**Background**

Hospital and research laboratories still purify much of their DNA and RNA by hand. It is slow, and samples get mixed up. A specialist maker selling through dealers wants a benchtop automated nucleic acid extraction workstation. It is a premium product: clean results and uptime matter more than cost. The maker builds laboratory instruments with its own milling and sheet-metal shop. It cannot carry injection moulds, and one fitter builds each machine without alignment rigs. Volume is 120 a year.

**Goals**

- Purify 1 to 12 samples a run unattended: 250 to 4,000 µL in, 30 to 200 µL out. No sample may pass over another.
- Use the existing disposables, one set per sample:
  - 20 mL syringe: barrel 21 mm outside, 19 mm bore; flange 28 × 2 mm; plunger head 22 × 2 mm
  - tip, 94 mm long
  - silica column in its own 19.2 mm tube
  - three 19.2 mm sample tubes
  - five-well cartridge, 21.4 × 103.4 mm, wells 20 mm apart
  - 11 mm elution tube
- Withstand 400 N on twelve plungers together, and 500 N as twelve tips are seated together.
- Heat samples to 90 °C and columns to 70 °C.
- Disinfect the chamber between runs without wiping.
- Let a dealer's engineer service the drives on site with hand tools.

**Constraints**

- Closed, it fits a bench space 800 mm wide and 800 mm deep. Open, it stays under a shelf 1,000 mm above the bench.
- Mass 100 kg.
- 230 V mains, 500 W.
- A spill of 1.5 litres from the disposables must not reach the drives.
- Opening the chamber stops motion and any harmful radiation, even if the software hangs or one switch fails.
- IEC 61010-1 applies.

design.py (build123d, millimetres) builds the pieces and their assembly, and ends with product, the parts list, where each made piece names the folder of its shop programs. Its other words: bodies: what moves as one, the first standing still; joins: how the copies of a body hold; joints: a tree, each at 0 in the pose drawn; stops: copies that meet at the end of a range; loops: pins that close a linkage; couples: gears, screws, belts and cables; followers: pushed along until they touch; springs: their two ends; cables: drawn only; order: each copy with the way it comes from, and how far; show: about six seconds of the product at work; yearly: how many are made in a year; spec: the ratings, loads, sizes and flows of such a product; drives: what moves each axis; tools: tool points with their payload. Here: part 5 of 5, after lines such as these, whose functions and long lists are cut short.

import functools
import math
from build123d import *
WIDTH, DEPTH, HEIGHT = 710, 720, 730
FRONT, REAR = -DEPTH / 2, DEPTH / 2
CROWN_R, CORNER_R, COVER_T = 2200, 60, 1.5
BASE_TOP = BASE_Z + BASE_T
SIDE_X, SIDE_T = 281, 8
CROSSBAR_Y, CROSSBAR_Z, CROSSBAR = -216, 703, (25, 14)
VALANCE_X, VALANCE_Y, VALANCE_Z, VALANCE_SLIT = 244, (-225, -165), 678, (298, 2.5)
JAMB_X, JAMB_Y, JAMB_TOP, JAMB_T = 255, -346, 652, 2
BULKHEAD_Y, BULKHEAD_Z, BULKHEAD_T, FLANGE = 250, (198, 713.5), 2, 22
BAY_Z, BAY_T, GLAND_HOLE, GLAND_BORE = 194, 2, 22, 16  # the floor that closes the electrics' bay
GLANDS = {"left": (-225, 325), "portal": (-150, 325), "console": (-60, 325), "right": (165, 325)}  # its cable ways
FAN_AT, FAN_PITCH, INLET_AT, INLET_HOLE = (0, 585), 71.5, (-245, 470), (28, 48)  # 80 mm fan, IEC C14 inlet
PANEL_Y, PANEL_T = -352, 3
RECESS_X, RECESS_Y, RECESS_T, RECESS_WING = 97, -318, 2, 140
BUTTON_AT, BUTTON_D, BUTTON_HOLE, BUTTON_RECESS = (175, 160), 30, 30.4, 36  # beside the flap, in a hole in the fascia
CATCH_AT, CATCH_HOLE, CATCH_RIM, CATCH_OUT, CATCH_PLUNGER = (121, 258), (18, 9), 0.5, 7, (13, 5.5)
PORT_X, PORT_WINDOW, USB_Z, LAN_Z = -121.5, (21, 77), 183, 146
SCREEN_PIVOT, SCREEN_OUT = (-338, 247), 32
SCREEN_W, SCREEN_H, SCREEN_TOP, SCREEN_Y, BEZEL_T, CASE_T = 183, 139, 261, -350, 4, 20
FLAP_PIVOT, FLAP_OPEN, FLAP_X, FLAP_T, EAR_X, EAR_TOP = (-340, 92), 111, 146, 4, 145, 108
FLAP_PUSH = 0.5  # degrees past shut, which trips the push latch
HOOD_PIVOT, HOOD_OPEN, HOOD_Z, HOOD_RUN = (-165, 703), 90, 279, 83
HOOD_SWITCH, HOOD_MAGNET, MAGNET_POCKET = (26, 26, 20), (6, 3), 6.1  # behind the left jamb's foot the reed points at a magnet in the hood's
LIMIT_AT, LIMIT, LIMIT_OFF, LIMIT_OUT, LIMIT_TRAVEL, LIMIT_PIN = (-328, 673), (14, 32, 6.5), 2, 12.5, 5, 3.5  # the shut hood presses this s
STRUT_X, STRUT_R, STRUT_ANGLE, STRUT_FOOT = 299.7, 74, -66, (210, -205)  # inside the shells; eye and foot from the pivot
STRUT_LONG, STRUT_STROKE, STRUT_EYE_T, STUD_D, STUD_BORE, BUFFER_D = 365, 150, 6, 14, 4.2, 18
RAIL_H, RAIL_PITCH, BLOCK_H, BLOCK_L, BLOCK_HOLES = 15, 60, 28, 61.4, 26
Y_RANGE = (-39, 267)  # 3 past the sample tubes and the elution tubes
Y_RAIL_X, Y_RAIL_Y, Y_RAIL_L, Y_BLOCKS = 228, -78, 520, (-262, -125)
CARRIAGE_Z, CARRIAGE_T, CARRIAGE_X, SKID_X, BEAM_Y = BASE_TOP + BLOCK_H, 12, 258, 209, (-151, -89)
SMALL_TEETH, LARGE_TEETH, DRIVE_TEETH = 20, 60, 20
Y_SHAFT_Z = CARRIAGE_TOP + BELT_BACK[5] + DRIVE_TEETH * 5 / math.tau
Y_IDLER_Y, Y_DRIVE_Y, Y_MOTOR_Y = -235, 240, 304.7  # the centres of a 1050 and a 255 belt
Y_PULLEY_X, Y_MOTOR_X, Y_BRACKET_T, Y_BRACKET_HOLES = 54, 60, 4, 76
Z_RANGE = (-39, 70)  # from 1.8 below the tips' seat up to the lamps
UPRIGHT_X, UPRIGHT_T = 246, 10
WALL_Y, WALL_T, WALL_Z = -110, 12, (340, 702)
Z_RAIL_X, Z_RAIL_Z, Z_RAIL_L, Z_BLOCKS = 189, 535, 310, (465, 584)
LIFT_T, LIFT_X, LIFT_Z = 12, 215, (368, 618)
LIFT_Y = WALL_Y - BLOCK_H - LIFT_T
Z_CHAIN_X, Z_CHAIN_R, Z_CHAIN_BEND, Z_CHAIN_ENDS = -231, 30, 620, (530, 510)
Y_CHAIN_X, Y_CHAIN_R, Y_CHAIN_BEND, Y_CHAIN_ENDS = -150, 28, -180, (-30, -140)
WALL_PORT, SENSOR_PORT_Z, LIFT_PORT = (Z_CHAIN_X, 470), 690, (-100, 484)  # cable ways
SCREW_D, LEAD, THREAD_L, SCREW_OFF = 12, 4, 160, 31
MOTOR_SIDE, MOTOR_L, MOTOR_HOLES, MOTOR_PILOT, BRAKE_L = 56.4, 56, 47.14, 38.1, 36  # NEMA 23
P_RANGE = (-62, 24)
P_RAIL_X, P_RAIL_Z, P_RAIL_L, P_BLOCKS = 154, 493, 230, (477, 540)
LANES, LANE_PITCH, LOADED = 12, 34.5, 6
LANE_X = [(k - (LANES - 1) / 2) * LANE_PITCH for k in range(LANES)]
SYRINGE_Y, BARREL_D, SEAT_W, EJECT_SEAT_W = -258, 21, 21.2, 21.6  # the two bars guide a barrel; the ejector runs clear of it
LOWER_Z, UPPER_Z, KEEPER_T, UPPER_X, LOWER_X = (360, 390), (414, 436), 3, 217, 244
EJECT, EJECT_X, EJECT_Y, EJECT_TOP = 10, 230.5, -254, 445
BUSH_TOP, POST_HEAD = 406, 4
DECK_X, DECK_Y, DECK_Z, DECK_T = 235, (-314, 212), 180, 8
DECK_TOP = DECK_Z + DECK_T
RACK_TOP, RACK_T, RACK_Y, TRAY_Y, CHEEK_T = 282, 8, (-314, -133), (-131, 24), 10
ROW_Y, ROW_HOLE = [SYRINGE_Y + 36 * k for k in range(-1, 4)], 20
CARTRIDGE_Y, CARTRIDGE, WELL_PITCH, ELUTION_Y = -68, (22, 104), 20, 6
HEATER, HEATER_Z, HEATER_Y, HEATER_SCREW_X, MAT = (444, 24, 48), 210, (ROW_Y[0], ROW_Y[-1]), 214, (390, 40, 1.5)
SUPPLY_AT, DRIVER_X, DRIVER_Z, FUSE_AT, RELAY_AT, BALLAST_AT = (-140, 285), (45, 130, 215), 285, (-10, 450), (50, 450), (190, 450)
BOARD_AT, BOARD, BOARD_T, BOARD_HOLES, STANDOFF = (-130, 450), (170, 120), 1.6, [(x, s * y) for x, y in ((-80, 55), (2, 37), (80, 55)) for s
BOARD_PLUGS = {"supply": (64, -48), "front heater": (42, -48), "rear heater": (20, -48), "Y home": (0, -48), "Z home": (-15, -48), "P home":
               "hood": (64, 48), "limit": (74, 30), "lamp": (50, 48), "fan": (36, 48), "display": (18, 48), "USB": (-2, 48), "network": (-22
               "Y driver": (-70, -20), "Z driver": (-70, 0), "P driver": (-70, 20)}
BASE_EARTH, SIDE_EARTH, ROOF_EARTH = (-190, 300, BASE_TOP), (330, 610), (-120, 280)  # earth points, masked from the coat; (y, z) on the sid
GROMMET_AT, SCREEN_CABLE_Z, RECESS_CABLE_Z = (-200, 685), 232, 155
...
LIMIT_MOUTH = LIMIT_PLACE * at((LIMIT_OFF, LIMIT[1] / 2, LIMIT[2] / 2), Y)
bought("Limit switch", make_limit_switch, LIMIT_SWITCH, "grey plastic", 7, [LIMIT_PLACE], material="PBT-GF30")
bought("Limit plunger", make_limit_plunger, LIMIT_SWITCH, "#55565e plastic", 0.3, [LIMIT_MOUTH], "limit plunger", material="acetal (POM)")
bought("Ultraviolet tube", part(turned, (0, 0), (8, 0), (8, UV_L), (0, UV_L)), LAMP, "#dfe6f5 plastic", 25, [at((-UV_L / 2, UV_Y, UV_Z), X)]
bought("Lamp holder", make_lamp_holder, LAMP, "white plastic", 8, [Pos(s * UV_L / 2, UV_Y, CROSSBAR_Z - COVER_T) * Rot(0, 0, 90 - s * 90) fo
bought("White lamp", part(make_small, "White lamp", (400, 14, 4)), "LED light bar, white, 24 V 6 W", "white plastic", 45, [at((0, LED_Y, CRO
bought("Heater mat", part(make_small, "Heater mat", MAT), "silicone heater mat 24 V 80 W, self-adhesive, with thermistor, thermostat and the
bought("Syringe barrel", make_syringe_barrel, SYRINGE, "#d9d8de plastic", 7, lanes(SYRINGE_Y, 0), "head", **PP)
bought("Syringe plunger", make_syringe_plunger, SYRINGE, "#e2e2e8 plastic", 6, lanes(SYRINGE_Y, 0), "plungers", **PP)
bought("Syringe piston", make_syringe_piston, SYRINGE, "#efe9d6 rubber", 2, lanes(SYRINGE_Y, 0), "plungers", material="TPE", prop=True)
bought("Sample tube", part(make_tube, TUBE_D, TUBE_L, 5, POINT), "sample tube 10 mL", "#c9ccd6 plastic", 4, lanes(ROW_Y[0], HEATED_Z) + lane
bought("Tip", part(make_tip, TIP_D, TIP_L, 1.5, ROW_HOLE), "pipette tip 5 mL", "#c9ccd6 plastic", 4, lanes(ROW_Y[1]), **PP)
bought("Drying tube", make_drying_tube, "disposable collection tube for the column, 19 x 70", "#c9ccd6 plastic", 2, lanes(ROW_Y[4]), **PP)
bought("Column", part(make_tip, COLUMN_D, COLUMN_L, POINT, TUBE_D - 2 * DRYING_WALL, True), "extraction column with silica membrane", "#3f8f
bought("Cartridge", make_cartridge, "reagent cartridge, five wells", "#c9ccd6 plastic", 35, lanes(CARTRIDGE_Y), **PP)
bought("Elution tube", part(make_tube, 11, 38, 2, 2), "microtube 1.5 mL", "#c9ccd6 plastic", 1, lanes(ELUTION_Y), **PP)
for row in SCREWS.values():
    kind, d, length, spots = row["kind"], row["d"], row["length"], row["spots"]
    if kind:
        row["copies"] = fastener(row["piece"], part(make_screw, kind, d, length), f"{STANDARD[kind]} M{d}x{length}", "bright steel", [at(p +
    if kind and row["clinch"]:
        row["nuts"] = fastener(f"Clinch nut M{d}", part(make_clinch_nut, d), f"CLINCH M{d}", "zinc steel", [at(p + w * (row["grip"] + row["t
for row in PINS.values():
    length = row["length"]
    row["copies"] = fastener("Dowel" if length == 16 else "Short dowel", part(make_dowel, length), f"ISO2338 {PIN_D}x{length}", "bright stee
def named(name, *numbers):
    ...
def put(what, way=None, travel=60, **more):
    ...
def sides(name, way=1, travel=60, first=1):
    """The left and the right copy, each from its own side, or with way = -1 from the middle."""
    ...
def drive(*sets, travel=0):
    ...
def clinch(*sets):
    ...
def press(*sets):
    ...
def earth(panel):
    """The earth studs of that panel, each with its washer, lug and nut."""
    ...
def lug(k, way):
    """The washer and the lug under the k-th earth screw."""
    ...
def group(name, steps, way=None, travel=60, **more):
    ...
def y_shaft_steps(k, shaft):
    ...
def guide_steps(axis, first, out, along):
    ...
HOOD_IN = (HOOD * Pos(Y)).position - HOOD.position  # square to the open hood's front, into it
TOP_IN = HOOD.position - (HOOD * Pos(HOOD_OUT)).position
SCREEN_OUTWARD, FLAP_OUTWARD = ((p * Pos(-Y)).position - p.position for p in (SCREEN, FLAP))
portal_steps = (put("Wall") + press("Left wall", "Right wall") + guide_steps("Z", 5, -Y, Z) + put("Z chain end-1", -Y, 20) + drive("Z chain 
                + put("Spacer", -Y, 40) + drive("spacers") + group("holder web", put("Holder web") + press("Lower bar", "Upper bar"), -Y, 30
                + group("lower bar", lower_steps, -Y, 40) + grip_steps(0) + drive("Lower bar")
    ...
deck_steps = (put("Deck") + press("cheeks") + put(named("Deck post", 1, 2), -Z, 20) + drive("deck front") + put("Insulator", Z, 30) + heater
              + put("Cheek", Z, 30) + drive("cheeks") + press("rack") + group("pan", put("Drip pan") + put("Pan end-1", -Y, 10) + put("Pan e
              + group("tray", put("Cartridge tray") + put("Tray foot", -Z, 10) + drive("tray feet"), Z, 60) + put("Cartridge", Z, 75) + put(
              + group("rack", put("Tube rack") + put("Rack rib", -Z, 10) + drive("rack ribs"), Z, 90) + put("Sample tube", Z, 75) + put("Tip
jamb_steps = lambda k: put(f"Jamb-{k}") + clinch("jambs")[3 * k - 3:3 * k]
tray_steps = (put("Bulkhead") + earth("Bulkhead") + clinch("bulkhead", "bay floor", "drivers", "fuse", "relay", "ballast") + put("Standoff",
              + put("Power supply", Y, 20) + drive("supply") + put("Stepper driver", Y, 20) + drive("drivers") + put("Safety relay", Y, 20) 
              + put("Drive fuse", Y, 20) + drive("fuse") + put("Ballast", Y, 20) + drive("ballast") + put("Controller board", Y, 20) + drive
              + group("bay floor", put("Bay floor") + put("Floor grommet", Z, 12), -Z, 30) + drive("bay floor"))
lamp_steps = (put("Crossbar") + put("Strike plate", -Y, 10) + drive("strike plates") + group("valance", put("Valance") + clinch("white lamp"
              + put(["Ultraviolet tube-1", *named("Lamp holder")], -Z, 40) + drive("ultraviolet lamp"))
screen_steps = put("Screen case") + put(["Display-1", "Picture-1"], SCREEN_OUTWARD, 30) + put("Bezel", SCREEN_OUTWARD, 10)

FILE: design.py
console_steps = (put("Recess") + put("Left console panel", -Y, 40) + put("Right console panel", -Y, 40) + put("Sill", Z, 10) + clinch("Left console", "Right console", "screen hinges", "screen stops") + put("Console bar", -Y, 50) + drive("console bar", "console bar front")
                 + put("Corner trim", -Y, 10) + drive("Left trim", "Right trim") + put(["Left fascia-1", "Right fascia-1"], -Y, 10) + put("Grommet-2", -Y, 12) + put("Screen catch", -Y, 30) + drive("screen stops") + group("screen", screen_steps, -Y, 60)
                 + [step for k, s in zip((1, 2), SIDES) for step in put([f"Screen hinge-{k}", f"Screen hinge shaft-{k}"], X * s, 25)] + drive("screen hinges")
                 + put(["USB socket-1", "Network socket-1"], -Y, 40) + put(["Flap catch-1", "Catch plunger-1"], -Y, 40) + put(["Power button-1", "Button lens-1"], -Y, 40) + put("Button nut", Y, 30))
arm_steps = lambda k, s: put(f"Hood arm-{k}") + put(f"Hood bush-{k}", X * s, 15)
strut_steps = lambda k, s: put([f"Strut foot pin-{k}", f"Strut eye pin-{k}"], X * s, 30) + put([f"Strut tube-{k}", f"Strut rod-{k}"], X * s, 20) + put(named("Washer", k, k + 2), X * s, 10)
stop_steps = lambda k, s: group(f"hood stop {k}", put(f"Hood stop-{k}") + put(f"Hood buffer-{k}", X * -s, 12), X * -s, 12)
hood_steps = (put("Hood frame") + put("Hood rib", (HOOD_IN + TOP_IN).normalized(), 40) + drive("hood ribs", "hood rib tops") + put("Hood bar", HOOD_IN, 10) + drive("hood bar") + put("Hood magnet", HOOD_IN, 10)
              + put("Hood liner", TOP_IN, 10) + drive("hood liner") + put("Edge strip", TOP_IN, 10)
              + put("Hood block", TOP_IN, 15) + drive("hood blocks") + group("left arm", arm_steps(1, -1), -X, 20) + group("right arm", arm_steps(2, 1), X, 20) + drive("hood arms")
              + put("Hood skin", -(HOOD_IN + TOP_IN).normalized(), 20) + put("Hood trim", -(HOOD_IN + TOP_IN).normalized(), 20) + put("Hood edge", -Y, 15))
# Set screws, lock nuts and the screws of rails, stops, clamp and motors go in with medium thread locker.
# The Y belt is an open length: it is threaded round both pulleys, its ends are clamped on the carriage, and the idler is jacked tight. It is renewed through the deck's two windows.
# The other belts are closed loops: each is laid over its overhung pulleys as they go on, and tightened by shifting the motor; here they are wound in place
order = put("Base") + lug(1, Z) + drive("earth")
for k in range(1, 5):
    order += put([f"{piece}-{k}" for piece in ("Castor", "Castor pad", "Castor thumbwheel", "Castor wheel")], -Z, 20)
order += (guide_steps("Y", 1, Z, Y) + put("Y chain end-1", Z, 20) + drive("Y chain foot")
          + press("pillow feet") + group("countershaft", y_shaft_steps(1, "Countershaft") + put("Large pulley", X, 30) + put("Set screw-6", Z, 12), Z, 60) + drive("drive foot")
          + group("idler", y_shaft_steps(2, "Idler shaft"), Z, 60) + drive("idler foot")
          + group("tensioner", put("Tensioner") + group("jack screw", put(SCREWS["jack"]["copies"]) + put("Thin nut-3", -Y, 25), Y, 25), Z, 30) + drive("tensioner")
          + group("Y motor", put("Y motor bracket") + group("Y motor and pulley", put(["Brake motor-1", "Brake motor shaft-1"]) + put("Small pulley-1", -X, 25) + put("Set screw-1", Z, 12), X, 60) + drive("Y motor"), Z, 90)
          + put("Reduction belt", in_place="wound") + drive("Y bracket") + group("portal", portal_steps, Z, 120) + drive("Y blocks")
          + put("Y belt", in_place="threaded") + put("Belt clamp", path=[[0, 0, 8], [60, 0, 0]]) + drive("belt clamp", travel=60) + put("Y chain", -Y, 200)
          + put(named("Deck post", 3, 4), Z, 100) + group("deck", deck_steps, path=[[0, 0, 1], [0, -580, 0]]) + drive("deck posts", "deck rear"))
order += (group("flap", put("Flap frame") + put("Flap", FLAP_OUTWARD, 10), -Y, 80) + sides("Flap pivot", -1, 20)
          + sides("Side plate") + drive("side plates") + group("console", console_steps, -Y, 60) + drive("Left console", "Right console") + group("left jamb", jamb_steps(1), -Y, 40)
          + group("right jamb", jamb_steps(2), -Y, 40) + drive("jambs")
          + put("Hood switch", Y, 35) + drive("hood switch") + put(["Limit switch-1", "Limit plunger-1"], X, 10) + drive("limit switch")
          + group("hood", hood_steps, Z, 220) + sides("Hood pivot", -1, 20) + stop_steps(1, -1) + stop_steps(2, 1) + drive("hood stops") + strut_steps(1, -1) + strut_steps(2, 1) + drive("strut feet", "strut eyes")
          + group("crossbar", lamp_steps, path=[[0, 11, 0], [0, 0, 26], [0, 600, 0]]) + drive("crossbar") + put("Hood seal", -Y, 15) + group("electrics", tray_steps, Y, 130) + drive("bulkhead")
          + lug(2, X) + lug(3, -X) + drive("side earths"))
for k, s in zip((1, 2), SIDES):
    order += group(f"shell {k}", put(f"Shell-{k}") + put(named("Shell post", *range(4 * k - 3, 4 * k + 1)), X * -s, 50), X * s, 30)
for k, s in enumerate(SIDES):
    shell_screws = SCREWS["shells"]["copies"][4 * k:4 * k + 4]
    order += put(shell_screws[:2], path=[X * (s * 60), -Y * 80]) + put(shell_screws[2:], path=[X * (s * 30), Y * 70])
order += (group("rear panel", put("Rear panel") + earth("Rear panel") + put("Fan", -Y, 30) + drive("fan") + put("Mains inlet", Y, 60), Y, 80)
          + drive("rear panel") + group("roof", put("Roof") + earth("Roof"), path=[[0, 0, 12], [0, 600, 0]]) + drive("roof"))
for k in range(1, LOADED + 1):
    order += put([f"Syringe {piece}-{k}" for piece in ("barrel", "plunger", "piston")], -Y, 60)

bodies = {"frame": []}
for name, piece in PIECES.items():
    for k, copy in enumerate(named(name)):
        bodies.setdefault(piece["body"] if isinstance(piece["body"], str) else piece["body"][k], []).append(copy)


def pairs(these, those, how):
    return [[a, b, how] for a, b in zip(these, those if len(those) > 1 else those * len(these))]


joins = [
    *pairs(named("Shell post"), ["Shell-1"] * 4 + ["Shell-2"] * 4, "glue"),  # solvent cement
    *pairs(["Left console panel-1", "Right console panel-1", "Sill-1"], ["Recess-1"], "weld"),  # spot welds on the wings, stitches under the sill
    *pairs(["Left fascia-1", "Right fascia-1"], ["Left console panel-1", "Right console panel-1"], "glue"),
    *pairs(["Display-1", "Bezel-1"], ["Screen case-1"], "glue"), ["Flap-1", "Flap frame-1", "glue"],
    *pairs(["Hood skin-1", *named("Hood trim")], ["Hood frame-1"], "glue"), ["Hood magnet-1", "Hood bar-1", "glue"],  # acrylic lies on a thin elastic tape, which lets it grow; the tape isn't drawn
    *pairs(named("Hood bush"), named("Hood arm"), "press"), *pairs(named("Screen hinge shaft"), ["Screen case-1"], "press"),
    *pairs(named("Ejector bush"), ["Lower bar-1"], "press"), *pairs(named("Hood buffer"), named("Hood stop"), "press"), *pairs(named("Stop buffer"), named("Stop collar"), "press"),
    *[join for row in PINS.values() for join in pairs(row["copies"], named(row["into"]) * (2 if row["into"] == "Cheek" else 1), "press")],
    ["Hood edge-1", "Hood skin-1", "glue"], ["Hood seal-1", "Crossbar-1", "glue"], ["Edge strip-1", "Hood liner-1", "glue"], *pairs(named("Pressure strip"), ["Ledge-1", "Keeper-1"], "glue"),
    *pairs(named("Bearing outer ring"), named("Pillow") + named("Foot block"), "press"),
    *pairs(named("Bearing inner ring"), ["Countershaft-1"] * 2 + ["Idler shaft-1"] * 2 + named("Ball screw"), "press"),
    *[join for name, row in SCREWS.items() if "nuts" in row for join in pairs(row["nuts"], named("Jamb", 1, 1, 1, 2, 2, 2) if name == "jambs" else named(row["into"]), "press")],
    *pairs(named("Standoff"), ["Bulkhead-1"], "press"), *pairs(named("Earth stud"), [f"{stud[0]}-1" for stud in EARTH_STUDS], "weld"),
    *pairs(named("Pan end"), ["Drip pan-1"], "weld"), ["Drip pan-1", "Deck-1", "rests"],  # tight seams: the pan holds 1.7 litres
    *pairs(named("Heater mat"), ["Heater block-1", "Column block-1"], "glue"), *pairs(named("Floor grommet"), ["Bay floor-1"], "snap"),
    *pairs(named("Grip ring"), named("Grip spool"), "press"),  # stretched 3% on their spools
    *pairs(["USB socket-1", "Network socket-1", "Screen catch-1", "Flap catch-1", "Grommet-2"], ["Recess-1"], "snap"), ["Grommet-1", "Bulkhead-1", "snap"], ["Mains inlet-1", "Rear panel-1", "snap"],
    *pairs(["Tube rack-1", "Cartridge tray-1"] * 2, named("Cheek", 1, 1, 2, 2), "rests"),
    *pairs(named("Sample tube")[:LOADED], ["Heater block-1"], "rests"),
    *pairs(named("Sample tube")[LOADED:] + named("Tip") + named("Drying tube"), ["Tube rack-1"], "rests"), *pairs(named("Column"), named("Drying tube"), "rests"),
    *pairs(named("Cartridge") + named("Elution tube"), ["Cartridge tray-1"], "rests"),
    *pairs(named("Syringe barrel"), named("Grip ring", *range(1, LOADED + 1)), "snap"),
]


def hinge(name, on, place, axis, **more):
    return {"name": name, "type": "hinge", "on": on, "moves": name, "at": place, "axis": axis, **more}


def slide(name, on, moves, place, axis, travel, **more):
    return {"name": name, "type": "slide", "on": on, "moves": moves, "at": place, "axis": axis, "range": list(travel), **more}


joints = [
    slide("Y", "frame", "portal", (0, sum(Y_BLOCKS) / 2, CARRIAGE_Z), Y, Y_RANGE),
    slide("Z", "portal", "head", (0, WALL_Y - BLOCK_H, sum(Z_BLOCKS) / 2), Z, Z_RANGE),
    slide("P", "head", "plungers", (0, LIFT_Y - BLOCK_H, sum(P_BLOCKS) / 2), Z, P_RANGE),
    slide("E", "head", "ejector", (0, EJECT_Y, LOWER_Z[1]), Z, (-EJECT, 0)),
    hinge("Y rotor", "frame", MOTORS[0].position, X), hinge("Y countershaft", "frame", Y_SHAFTS[0].position, X), hinge("Y idler", "frame", Y_SHAFTS[1].position, X),
    hinge("Z rotor", "portal", MOTORS[1].position, Z), hinge("Z screw", "portal", Z_DRIVE.position, Z),
    hinge("P rotor", "head", MOTORS[2].position, Z), hinge("P screw", "head", P_DRIVE.position, Z),
    slide("button", "frame", "button", (BUTTON_AT[0], PANEL_Y, BUTTON_AT[1]), Y, (0, 3)),
    hinge("hood", "frame", (0, *HOOD_PIVOT), X, range=[0, HOOD_OPEN]),
    hinge("screen", "frame", (0, *SCREEN_PIVOT), X, range=[0, SCREEN_OUT], holds_by=["Screen hinge-1", "Screen hinge shaft-1"]),
    hinge("flap", "frame", (0, *FLAP_PIVOT), X, range=[-FLAP_OPEN - FLAP_PUSH, 0], after={"screen": SCREEN_OUT}),  # open, it rests on its lugs; shut, the latch holds it until a push lets it out
    slide("catch", "frame", "catch", (CATCH_AT[0], PANEL_Y, CATCH_AT[1]), Y, (0, CATCH_OUT - CATCH_RIM + 0.1)),
    slide("limit plunger", "frame", "limit plunger", LIMIT_MOUTH.position, Z, (-LIMIT_TRAVEL, 0)),
]
loops = []
for hand, s in (("left", -1), ("right", 1)):
    joints += [hinge(f"{hand} strut rod", "frame", FOOT_AT + X * s * STRUT_X, X),
               slide(f"{hand} strut", f"{hand} strut rod", f"{hand} strut", EYE_AT + X * s * STRUT_X, -STRUT_WAY, (STRUT_LONG - STRUT_STROKE - STRUT_OPEN, STRUT_LONG - STRUT_OPEN))]
    loops.append({"between": [f"{hand} strut", "hood"], "at": EYE_AT + X * s * STRUT_X, "axis": X})

stops = [{"joint": axis, "at": end, "between": [f"Rail block-{first + k}", f"Stop buffer-{first + k}"]} for axis, first, travel in (("Y", 1, Y_RANGE), ("Z", 5, Z_RANGE), ("P", 9, P_RANGE)) for k, end in enumerate(travel)]
stops += [{"joint": "E", "at": 0, "between": ["Ejector bar-1", "Lower bar-1"]}, {"joint": "E", "at": -EJECT, "between": ["Ejector post-1", "Ejector bush-1"]},
          {"joint": "hood", "at": 0, "between": ["Hood arm-1", "Hood buffer-1"]}, {"joint": "hood", "at": HOOD_OPEN, "between": ["Hood rib-1", "Jamb-1"]},
          {"joint": "screen", "at": 0, "between": ["Screen case-1", SCREWS["screen stops"]["copies"][0]]}, {"joint": "screen", "at": SCREEN_OUT, "between": ["Screen case-1", "Screen catch-1"]},
          {"joint": "flap", "at": 0, "between": ["Flap frame-1", "Left console panel-1"]}, {"joint": "flap", "at": -FLAP_OPEN - FLAP_PUSH, "between": ["Flap frame-1", "Flap catch-1"]}]

# The clamp is fast to the Y belt, which runs 100 mm for each turn of its pulley; the belt is drawn at rest
couples = [
    {"follows": "Y countershaft", "drive": "Y", "ratio": 360 / (5 * DRIVE_TEETH), "between": ["Y pulley-1", "Belt clamp-1"], "belt": "Y belt-1"},
    {"follows": "Y idler", "drive": "Y countershaft", "ratio": 1, "between": ["Y pulley-2", "Y pulley-1"], "belt": "Y belt-1"},
    {"follows": "Y rotor", "drive": "Y countershaft", "between": ["Small pulley-1", "Large pulley-1"], "belt": "Reduction belt-1"},
]
for k, axis in ((1, "Z"), (2, "P")):
    couples += [{"follows": f"{axis} screw", "drive": axis, "ratio": -360 / LEAD, "between": [f"Ball screw-{k}", f"Ball nut-{k}"], "unit": True},
                {"follows": f"{axis} rotor", "drive": f"{axis} screw", "between": named("Small pulley", 2 * k, 2 * k + 1), "belt": f"Screw belt-{k}"}]


# ---------------------------------------------------------------- cables
def route(d, finish, corners):
    """A cable along (body, x, y, z) corners, each rounded to 3.2 diameters or to the chain's bend."""
    points = [Vector(c[1:4]) for c in corners]
    ways = [(b - a).normalized() for a, b in zip(points, points[1:])]
    through = [[corners[0][0], points[0], ways[0]]]
    for corner, p, a, b in zip(corners[1:], points[1:], ways, ways[1:]):
        reach = (corner[4] if len(corner) > 4 else 3.2 * d) * math.tan(math.radians(a.get_angle(b) / 2))
        through += [[corner[0], q, way] for q, way in ((p - a * reach, a), (p + b * reach, b)) if (q - through[-1][1]).length > 0.5]
    return {"d": d, "finish": finish, "through": through + [[corners[-1][0], points[-1], ways[-1]]]}


def on(body, *points):
    return [(body, *p) for p in points]


def board_plug(name, pin=0):
    return tuple((BOARD_PLACE * Pos(*BOARD_PLUGS[name], BOARD_T) * Pos(pin, 0, 0)).position)


def driver_plug(k, dx, dz):
    return DRIVER_X[k] + dx, TRAY_FACE + 42, DRIVER_Z + dz


def jumper(a, b, lane):
    """From plug to plug on the bulkhead, standing off to y = lane."""
    knee = [(a[0], lane, b[2])] if min(abs(a[0] - b[0]), abs(a[2] - b[2])) > 40 else []
    return on("frame", a, (a[0], lane, a[2]), *knee, (b[0], lane, b[2]), b)


def gland_way(gland, k):
    return polar(5, 45 * k, GLANDS[gland])


def down(plug, lane, gland, k, z):
    """From a plug down the bay, and through its floor at the k-th place in a gland, to the height z."""
    way, run = gland_way(gland, k), BAY_Z + 24 + 2 * k
    knee = run if math.dist((plug[0], lane), way) > 35 else run + 60
    return on("frame", plug, (plug[0], lane, plug[2]), (plug[0], lane, knee), (*way, run), (*way, z))


def to_portal(plug, lane, k, offset, inset=0):
    """Along the base, through the Y chain and out to the loom guard."""
    x, tip, low, high, y = Y_CHAIN_X + offset, Y_CHAIN_BEND - Y_CHAIN_R, Y_CHAIN_Z - Y_CHAIN_R, Y_CHAIN_Z + Y_CHAIN_R, RISER_Y + offset
    return down(plug, lane, "portal", k, low) + on("frame", (x, BULKHEAD_Y, low), (x, tip, low, Y_CHAIN_R), (x, tip, high, Y_CHAIN_R)) + on("portal", (x, y, high), (RISER_X + inset, y, high))


def behind_wall(offset, z, x):
    """Out of the loom guard, and along the wall's back to x."""
    return on("portal", (RISER_X, RISER_Y + offset, z), (RISER_X + 35, WALL_BACK, z), (x, WALL_BACK, z))


def to_head(offset, side, drop):
    """Up behind the wall, through the Z chain, and along the lift plate's back to its port."""
    x, y, top, back, port = Z_CHAIN_X + side, RISER_Y + offset, Z_CHAIN_BEND + Z_CHAIN_R, LIFT_Y + LIFT_T + 5, LIFT_PORT[0] + side
    return (on("portal", (RISER_X, y, 370), (x, y, 420), (x, y, WALL_PORT[1] - 4), (x, Z_CHAIN_Y + Z_CHAIN_R, WALL_PORT[1] - 4), (x, Z_CHAIN_Y + Z_CHAIN_R, top, Z_CHAIN_R), (x, Z_CHAIN_Y - Z_CHAIN_R, top, Z_CHAIN_R))
            + on("head", (x, Z_CHAIN_Y - Z_CHAIN_R, drop), (x, back, drop), (port, back, drop), (port, back, LIFT_PORT[1] + 6)))


def z_motor_pair(k, s):
    """The flat cable's two pairs, one for each winding, lie side by side."""
    offset, (x, y, z) = s * PAIR_OFF - 11, socket(1)
    return to_portal(driver_plug(1, s * PAIR_OFF, -30), 336, k, offset) + behind_wall(offset, 360 + s * PAIR_OFF, 125) + on("portal", (125, WALL_BACK, z - 50), (125, y + s * PAIR_OFF, z), (x, y + s * PAIR_OFF, z))


def p_motor_pair(k, s):
    offset, side, (x, y, z) = s * PAIR_OFF - 2, s * PAIR_OFF - 3, socket(2)
    port, y = LIFT_PORT[0] + side, y + s * PAIR_OFF
    return to_portal(driver_plug(2, s * PAIR_OFF, -30), 343, k, offset) + to_head(offset, side, 424 + s * PAIR_OFF) + on("head", (port, y, LIFT_PORT[1] + 6), (port, y, z), (x, y, z))


def over_top(plug, k, lane, x, y, z):
    """Through the bulkhead's grommet, forward along the left side plate, past the hood's arm and in to (x, y, z)."""
    gx, gz = polar(3, 90 * k, GROMMET_AT)
    side, edge = 1.5 + 2.6 * k - SIDE_X, -VALANCE_X - 15 + 3 * k
    return jumper(plug, (gx, BULKHEAD_Y - 22, gz), lane) + on("frame", (side, BULKHEAD_Y - 45, z), (side, HOOD_PIVOT[0] + 155, z), (edge, HOOD_PIVOT[0] + 125, z), (edge, y, z), (x, y, z))


def lamp_lead(k, s, *corners):
    """From the ballast, close under the valance, where the Z chain's bend passes below it."""
    return over_top((BALLAST_AT[0] + s * 6, TRAY_FACE + 32, BALLAST_AT[1] + 38), k, 314 + 4 * k, *corners[0], LAMP_LEAD_Z) + on("frame", *[(*p, LAMP_LEAD_Z) for p in corners[1:]])


def y_brake_lead(plug, lane, run):
    """Along the rear panel above the other leads, and down through the right gland."""
    x, y = gland_way("right", 1)
    return on("frame", plug, (plug[0], lane, plug[2]), (plug[0], lane, run), (x, lane, run), (x, y, run), (x, y, Y_BRAKE_AT[2]), (x, *Y_BRAKE_AT[1:]), Y_BRAKE_AT)


def hood_lead(name, k, lane, *corners):
    """Along the foot of the left side plate, and up behind the jamb through the (y, z) corners."""
    x = 2 + 3 * k - SIDE_X
    return down(board_plug(name), lane, "left", 3 - 2 * k, FLOOR) + on("frame", *[(x, *p) for p in ((280, FLOOR), (HOOD_RISER_Y, FLOOR), *corners)])


def heater_lead(name, k, x, y):
    """Over the deck's rear edge, between the pan and the left cheek, and up to the mat's end."""
    deck, face, mat = DECK_TOP + 2.2, y + HEATER[1] / 2 + 2.4, HEATER_Z + HEATER[2] / 2
    return down(board_plug(name), 312, "left", k, 160) + on("frame", (x, DECK_Y[1] + 18, 160), (x, DECK_Y[1] + 18, deck), (x, face, deck), (x, face, mat), (-MAT[0] / 2, face, mat))


def console_lead(plug, lane, gland, k, x, end):
    return down(plug, lane, gland, k, FLOOR) + on("frame", (x, 280, FLOOR), (x, -284, FLOOR), (end[0], -300, end[2]), end)


RISER_X, RISER_Y, WALL_BACK, FLOOR, GREY, DARK = -UPRIGHT_X - 4, -72, WALL_Y + WALL_T + 2, BASE_TOP + 3, "grey plastic", "black rubber"
LAMP_LEAD_Z, PAIR_OFF, HOOD_RISER_Y, BEHIND_JAMB = CROSSBAR_Z - COVER_T - 1.5, 2.2, -297, JAMB_Y + FLANGE + 1.5
fuse_plug = lambda s: (FUSE_AT[0], TRAY_FACE + 30, FUSE_AT[1] + s * 17)
supply_plug = lambda dz: (SUPPLY_AT[0] - 100, TRAY_FACE + 49, SUPPLY_AT[1] + dz)
relay_plug = lambda dx, dz: (RELAY_AT[0] + dx, TRAY_FACE + 58, RELAY_AT[1] + dz)
socket = lambda k: tuple((MOTORS[k] * Pos(-MOTOR_SIDE / 2 - 6, 0, 8 - MOTOR_L)).position)
INLET = (INLET_AT[0], REAR - 45, INLET_AT[1])

BRAKE_AT, P_BRAKE_AT = (tuple((MOTORS[k] * Pos(-27, 0, -MOTOR_L - BRAKE_L / 2)).position) for k in (1, 2))
Y_BRAKE_AT = (Y_MOTOR_X + MOTOR_L + BRAKE_L, Y_MOTOR_Y, Y_SHAFT_Z - 20)
SCREEN_LEAD = [tuple((SCREEN * Pos(0, SCREEN_Y + BEZEL_T + y, SCREEN_CABLE_Z)).position) for y in (CASE_T + 3, 9)]

# Rails. Mains, 230 V 2.5 A: inlet (switch, fuse, filter) to the supply, all inside the closed bay; its earth to lugs of their own on the bulkhead, the rear panel and the base.
#   From three more studs on the bulkhead, 1.5 mm2 leads bond both side plates and the roof; every lug lies on a toothed washer on bare metal.
#   24 V 21 A from the supply: 8.3 A to the controller board, which has a 10 A fuse, and 7.5 A through the 10 A drive fuse and the safety relay to the three drivers.
#   The heaters' leads are 1 mm2; sensors, display, lamp, fan, brakes, ballast and the relay's loop have fuses of 0.25 to 1.25 A on the board.
#   5 V 1 A and 3.3 V 0.3 A are made on the board, for the USB and network sockets and the processor.
# Drives. Y, Z and P motors, 2.8 A a phase: a 4.2 A driver each, on step, direction and enable from the board.
#   In the chains run flat high-flex cables, 4 x 0.5 mm2, 3 x 9, and round ones of 3 at most: the tighter chain bends them to nine times their thickness.
#   The Y, Z and P brakes, 24 V 0.3 A each, share a MOSFET on the board, and P's lead branches off at Z's brake; both heaters (3.3 A each), the ballast, the relay, the white lamp and the fan have one each. A buffer drives all their gates with 5 V.
# Inputs on the board: three home sensors, the tray sensor, both heaters' thermistors, the hood switch, the limit switch, and the relay's feedback.
# One pole of the power button switches the supply's remote input, and so the whole instrument.
# Its other pole lies in series with the safety relay's coil. The relay cuts the drives, the brakes' current (all three brakes close) and the ballast's 24 V.
# The hood switch and the limit switch carry 0.5 mA each, to the gates of two MOSFETs in series in the return of the relay's coil and of the ballast: either alone stops drives and tube.
# The processor reads both, and starts nothing unless they agree and the relay has dropped out; it also takes the drivers' enable away when either opens.
# Each cable is tied to the chains' combs, and every 100 mm to an adhesive base, and the bay's grommets are stopped with putty; ties and putty aren't drawn
EARTH, (STUD_X, _, STUD_Z) = "#8fae2a plastic", EARTH_STUDS[0][1]
lug_tail = lambda k, reach=0: tuple((EARTH_SEATS[k - 1] * Pos(16 + reach, 0, 3)).position)
cables = [
    route(6, DARK, on("frame", INLET, (INLET[0], INLET[1] - 30, INLET[2]), (INLET[0], INLET[1] - 30, 410), (supply_plug(0)[0], 335, 365), (supply_plug(0)[0], 335, SUPPLY_AT[1] - 35), supply_plug(-35))),  # mains
    route(2.5, EARTH, on("frame", (INLET[0] - 8, *INLET[1:]), (INLET[0] - 8, TRAY_FACE + 4, INLET[2]), (STUD_X - 36, TRAY_FACE + 4, INLET[2] - 18), (STUD_X - 36, TRAY_FACE + 4, STUD_Z), (STUD_X - 16, TRAY_FACE + 4, STUD_Z))),
    route(2.5, EARTH, on("frame", (INLET[0] + 8, *INLET[1:]), (INLET[0] + 8, INLET[1] - 12, INLET[2]), (INLET[0] + 24, INLET[1] - 12, INLET[2]), (INLET[0] + 24, REAR - COVER_T - 4, INLET[2]), (INLET[0] + 34, REAR - COVER_T - 4, INLET[2]))),
    route(2.5, EARTH, down((INLET[0] - 8, INLET[1], INLET[2] - 15), 305, "left", 4, 150) + on("frame", (BASE_EARTH[0] - 36, BASE_EARTH[1], 125), (BASE_EARTH[0] - 36, BASE_EARTH[1], FLOOR), (BASE_EARTH[0] - 16, BASE_EARTH[1], FLOOR))),
    *[route(2.5, EARTH, on("frame", lug_tail(k), lug_tail(k, 37), (lug_tail(k, 37)[0], BULKHEAD_Y + 35, SIDE_EARTH[1]), lug_tail(k + 5, 12), lug_tail(k + 5))) for k in (3, 4)],  # side plates
    route(2.5, EARTH, on("frame", lug_tail(5), lug_tail(5, 80), lug_tail(6, 80), lug_tail(6))),  # roof, with a loop that lets it lift
    route(5, DARK, jumper(supply_plug(30), board_plug("supply"), 322)),
    route(5, DARK, jumper(supply_plug(10), fuse_plug(-1), 340)),
    route(3, DARK, jumper(fuse_plug(1), relay_plug(-14, -18), 331)),
    *[route(4, DARK, jumper(relay_plug(8 * k - 4, -18), driver_plug(k, -8, 30), 326 + 5 * k)) for k in range(3)],
    *[route(3, GREY, jumper(board_plug(f"{axis} driver"), driver_plug(k, 8, 30), 308 + 4 * k)) for k, axis in enumerate("YZP")],
    route(3, GREY, jumper(board_plug("relay"), relay_plug(-10, 18), 324)),
    route(3, DARK, jumper(board_plug("ballast"), relay_plug(-16, 18), 346)),
    route(3, DARK, jumper(relay_plug(16, 18), (BALLAST_AT[0], TRAY_FACE + 32, BALLAST_AT[1] - 38), 340)),
    route(2.5, DARK, on("frame", board_plug("fan"), (board_plug("fan")[0], 345, board_plug("fan")[2]), (board_plug("fan")[0], 345, FAN_AT[1] - 25), (FAN_AT[0] - 40, 345, FAN_AT[1] - 25))),
    route(5, GREY, down(driver_plug(0, 8, -30), 320, "right", 0, Y_SHAFT_Z) + on("frame", (gland_way("right", 0)[0], socket(0)[1] - 25, Y_SHAFT_Z), (socket(0)[0], socket(0)[1] - 25, Y_SHAFT_Z), socket(0))),  # Y motor
    *[route(3, GREY, z_motor_pair(k, s)) for k, s in zip((4, 5), SIDES)],
    route(3, DARK, jumper(board_plug("brake"), relay_plug(14, -18), 353)),
    route(2.5, DARK, y_brake_lead(relay_plug(3, 18), 356, BAY_Z + 45)),
    route(3, DARK, to_portal(relay_plug(-3, 18), 348, 6, 4.5) + behind_wall(4.5, 352, 112) + on("portal", (112, WALL_BACK, BRAKE_AT[2] - 50), (112, *BRAKE_AT[1:]), BRAKE_AT)),
    route(2.2, DARK, on("portal", (*BRAKE_AT[:2], BRAKE_AT[2] - 8), (106, BRAKE_AT[1], BRAKE_AT[2] - 8), (106, WALL_BACK, BRAKE_AT[2] - 58), (106, WALL_BACK, 372), (Z_CHAIN_X + 6.5, WALL_BACK, 372))
          + to_head(WALL_BACK - RISER_Y, 6.5, 402)[1:] + on("head", (LIFT_PORT[0] + 6.5, P_BRAKE_AT[1], LIFT_PORT[1] + 6), (*P_BRAKE_AT[:2], LIFT_PORT[1] + 6))),  # P brake, from Z's
    route(2.5, DARK, to_portal(board_plug("Z home"), 322, 7, 7.7) + behind_wall(7.7, 346, Z_HOME[0])
          + on("portal", (Z_HOME[0], WALL_BACK, SENSOR_PORT_Z - 50), (Z_HOME[0], WALL_BACK + 10, SENSOR_PORT_Z + 1), (Z_HOME[0], WALL_Y - 7, SENSOR_PORT_Z + 1), (Z_HOME[0], WALL_Y - 7, Z_HOME[2] + 10))),
    *[route(3, GREY, p_motor_pair(k, s)) for k, s in zip((3, 2), SIDES)],
    route(2.5, DARK, to_portal(board_plug("P home"), 326, 1, 10.7) + to_head(10.7, 4, 431) + on("head", (LIFT_PORT[0] + 4, LIFT_Y - 6, LIFT_PORT[1] + 6), (LIFT_PORT[0] + 4, LIFT_Y - 6, 420), (P_HOME[0], LIFT_Y - 6, 420), (P_HOME[0], LIFT_Y - 6, P_HOME[2] - 10))),
    route(2.5, DARK, to_portal(board_plug("tray"), 330, 0, 13.7, 7) + on("portal", (RISER_X + 7, RISER_Y + 13.7, TRAY_SENSOR_AT[1]), (RISER_X + 7, TRAY_SENSOR_AT[0] + TRAY_SENSOR[0] / 2, TRAY_SENSOR_AT[1]))),
    route(2.5, DARK, down(board_plug("Y home"), 350, "right", 2, FLOOR) + on("frame", (Y_HOME[0] - 5, 280, FLOOR), (Y_HOME[0] - 5, Y_HOME[1] + 50, FLOOR), (Y_HOME[0], Y_HOME[1] + 25, FLOOR + 2), (Y_HOME[0], Y_HOME[1] + 10, FLOOR + 2))),
    route(4, "#b8452a silicone", heater_lead("front heater", 6, CHEEK_T + 2.3 - DECK_X, HEATER_Y[0])),
    route(4, "#b8452a silicone", heater_lead("rear heater", 0, -HEATER_SCREW_X, HEATER_Y[1])),
    route(2.5, DARK, hood_lead("hood", 1, 335, (HOOD_RISER_Y, HOOD_BAR_Z - 9), (HOOD_SWITCH_AT[0] + HOOD_SWITCH[0] / 2, HOOD_BAR_Z - 9))),
    route(2.5, DARK, hood_lead("limit", 0, 342, (HOOD_RISER_Y, 345), (BEHIND_JAMB, 380), (BEHIND_JAMB, LIMIT_AT[1] - LIMIT[1] / 2))),
    *[route(1.6, colour, over_top(board_plug("lamp", 3 * k - 1.5), k, 300 + 3 * k, -200, LED_Y + 4 - 8 * k, LAMP_LEAD_Z)) for k, colour in enumerate(("red plastic", "black plastic"))],
    route(2.5, "white plastic", lamp_lead(2, 1, (UV_L / 2 + 4, UV_Y + 18), (UV_L / 2 + 4, UV_Y + 9))),
    route(2.5, "white plastic", lamp_lead(3, -1, (-UV_L / 2 - 44, UV_Y + 14), (-UV_L / 2 - 34, UV_Y + 5), (-UV_L / 2 - 24, UV_Y + 5))),
    route(1.4, GREY, console_lead(board_plug("display"), 304, "console", 5, -46, (0, RECESS_Y - 5.5, RECESS_CABLE_Z)) + on("frame", (0, RECESS_Y - 5.5, SCREEN_CABLE_Z - 35)) + on("screen", *SCREEN_LEAD)),  # a flat cable
    route(4, DARK, console_lead(board_plug("USB"), 308, "console", 3, -72, (PORT_X, PANEL_Y + 21, USB_Z - 22)) + on("frame", (PORT_X, PANEL_Y + 21, USB_Z - 9))),
    route(4, GREY, console_lead(board_plug("network"), 313, "console", 1, -60, (PORT_X, PANEL_Y + PANEL_T + 24, LAN_Z))),
    route(4, DARK, console_lead(relay_plug(10, 18), 352, "right", 4, 150, (BUTTON_AT[0] - 5, PANEL_Y + 26, BUTTON_AT[1]))),
    route(2.5, DARK, console_lead(supply_plug(-10), 346, "right", 6, 156, (BUTTON_AT[0] + 5, PANEL_Y + 26, BUTTON_AT[1]))),
]

# One transfer: tips on, 4 mL of each sample drawn up, put into the cartridges' first wells, tips back and off.
EMPTY, UP, DRAW, STRIP_OFF = P_RANGE[0] + EJECT, Z_RANGE[1] - 5, 14, EJECT - 2
dip = lambda depth: PICK_Z + TIP_L - depth + 2  # Z with the tips' ends 1 mm above a floor
cycle = [({"P": EMPTY}, 0.5), ({"Z": PICK_Z}, 0.4), ({"Z": UP}, 0.6), ({"Y": ROW_Y[0] - SYRINGE_Y}, 0.3), ({"Z": dip(TUBE_L)}, 0.5), ({"P": EMPTY + DRAW}, 0.6), ({"Z": UP}, 0.4),
         ({"Y": CARTRIDGE_Y - 2 * WELL_PITCH - SYRINGE_Y}, 0.6), ({"Z": dip(CARTRIDGE_H)}, 0.4), ({"P": EMPTY}, 0.6), ({"Z": UP}, 0.4), ({"Y": 0}, 0.6),
         ({"Z": PICK_Z + EJECT}, 0.5), ({"P": EMPTY - STRIP_OFF}, 0.3), ({"Z": 0, "P": 0}, 0.5)]

product = {
    "name": "Nucleic acid extraction workstation, 12 lanes",
    "yearly": 120,
    "pieces": {name: piece["entry"] for name, piece in PIECES.items()},
    "bodies": bodies,
    "joins": joins,
    "joints": joints,
    "stops": stops,
    "loops": loops,
    "couples": couples,
    "followers": [{"joint": "E", "between": ["Ejector post-1", SCREWS["push screws"]["copies"][0]], "toward": 1}, {"joint": "catch", "between": ["Catch plunger-1", "Flap frame-1"], "toward": -1},
                  {"joint": "limit plunger", "between": ["Limit plunger-1", "Hood trim-1"], "toward": 1}],
    "springs": [{"copy": copy, "from": ["head", (s * EJECT_X, EJECT_Y, BUSH_TOP)], "to": ["ejector", (s * EJECT_X, EJECT_Y, EJECT_TOP - POST_HEAD)]} for copy, s in zip(named("Ejector spring"), SIDES)],
    # Rated: half the motors' 1.2 N m holding torque. Y: 3 to 1, then a 31.8 pulley. Z and P: 1 to 1, then a 4 mm lead at 90%.
    "drives": [{"joint": "Y", "by": ["Brake motor-1", "Brake motor shaft-1"], "rated": 105, "peak": 200, "speed": 150, "brake": True},
               {"joint": "Z", "by": ["Brake motor-2", "Brake motor shaft-2"], "rated": 800, "peak": 1500, "speed": 40, "brake": True},
               {"joint": "P", "by": ["Brake motor-3", "Brake motor shaft-3"], "rated": 800, "peak": 1500, "speed": 20, "brake": True}],
    "tools": [{"on": "Sleeve-6", "at": (LANE_X[5], SYRINGE_Y, NOSE_Z), "payload_kg": 0.4}],
    "cables": cables,
    "order": order,
    "show": [{"move": move, "seconds": seconds} for move, seconds in cycle],
    "spec": {"grams": 100000, "size": [WIDTH, None, None], "volts": 230, "watts": 500, "hot": {"Heater mat-1": 90, "Heater mat-2": 70},
             "loads": [{"on": "Ledge-1", "newtons": 400, "way": Z}, {"on": "Upper bar-1", "newtons": 500, "way": Z}, {"on": "Tube rack-1", "newtons": 500, "way": -Z}]},
}
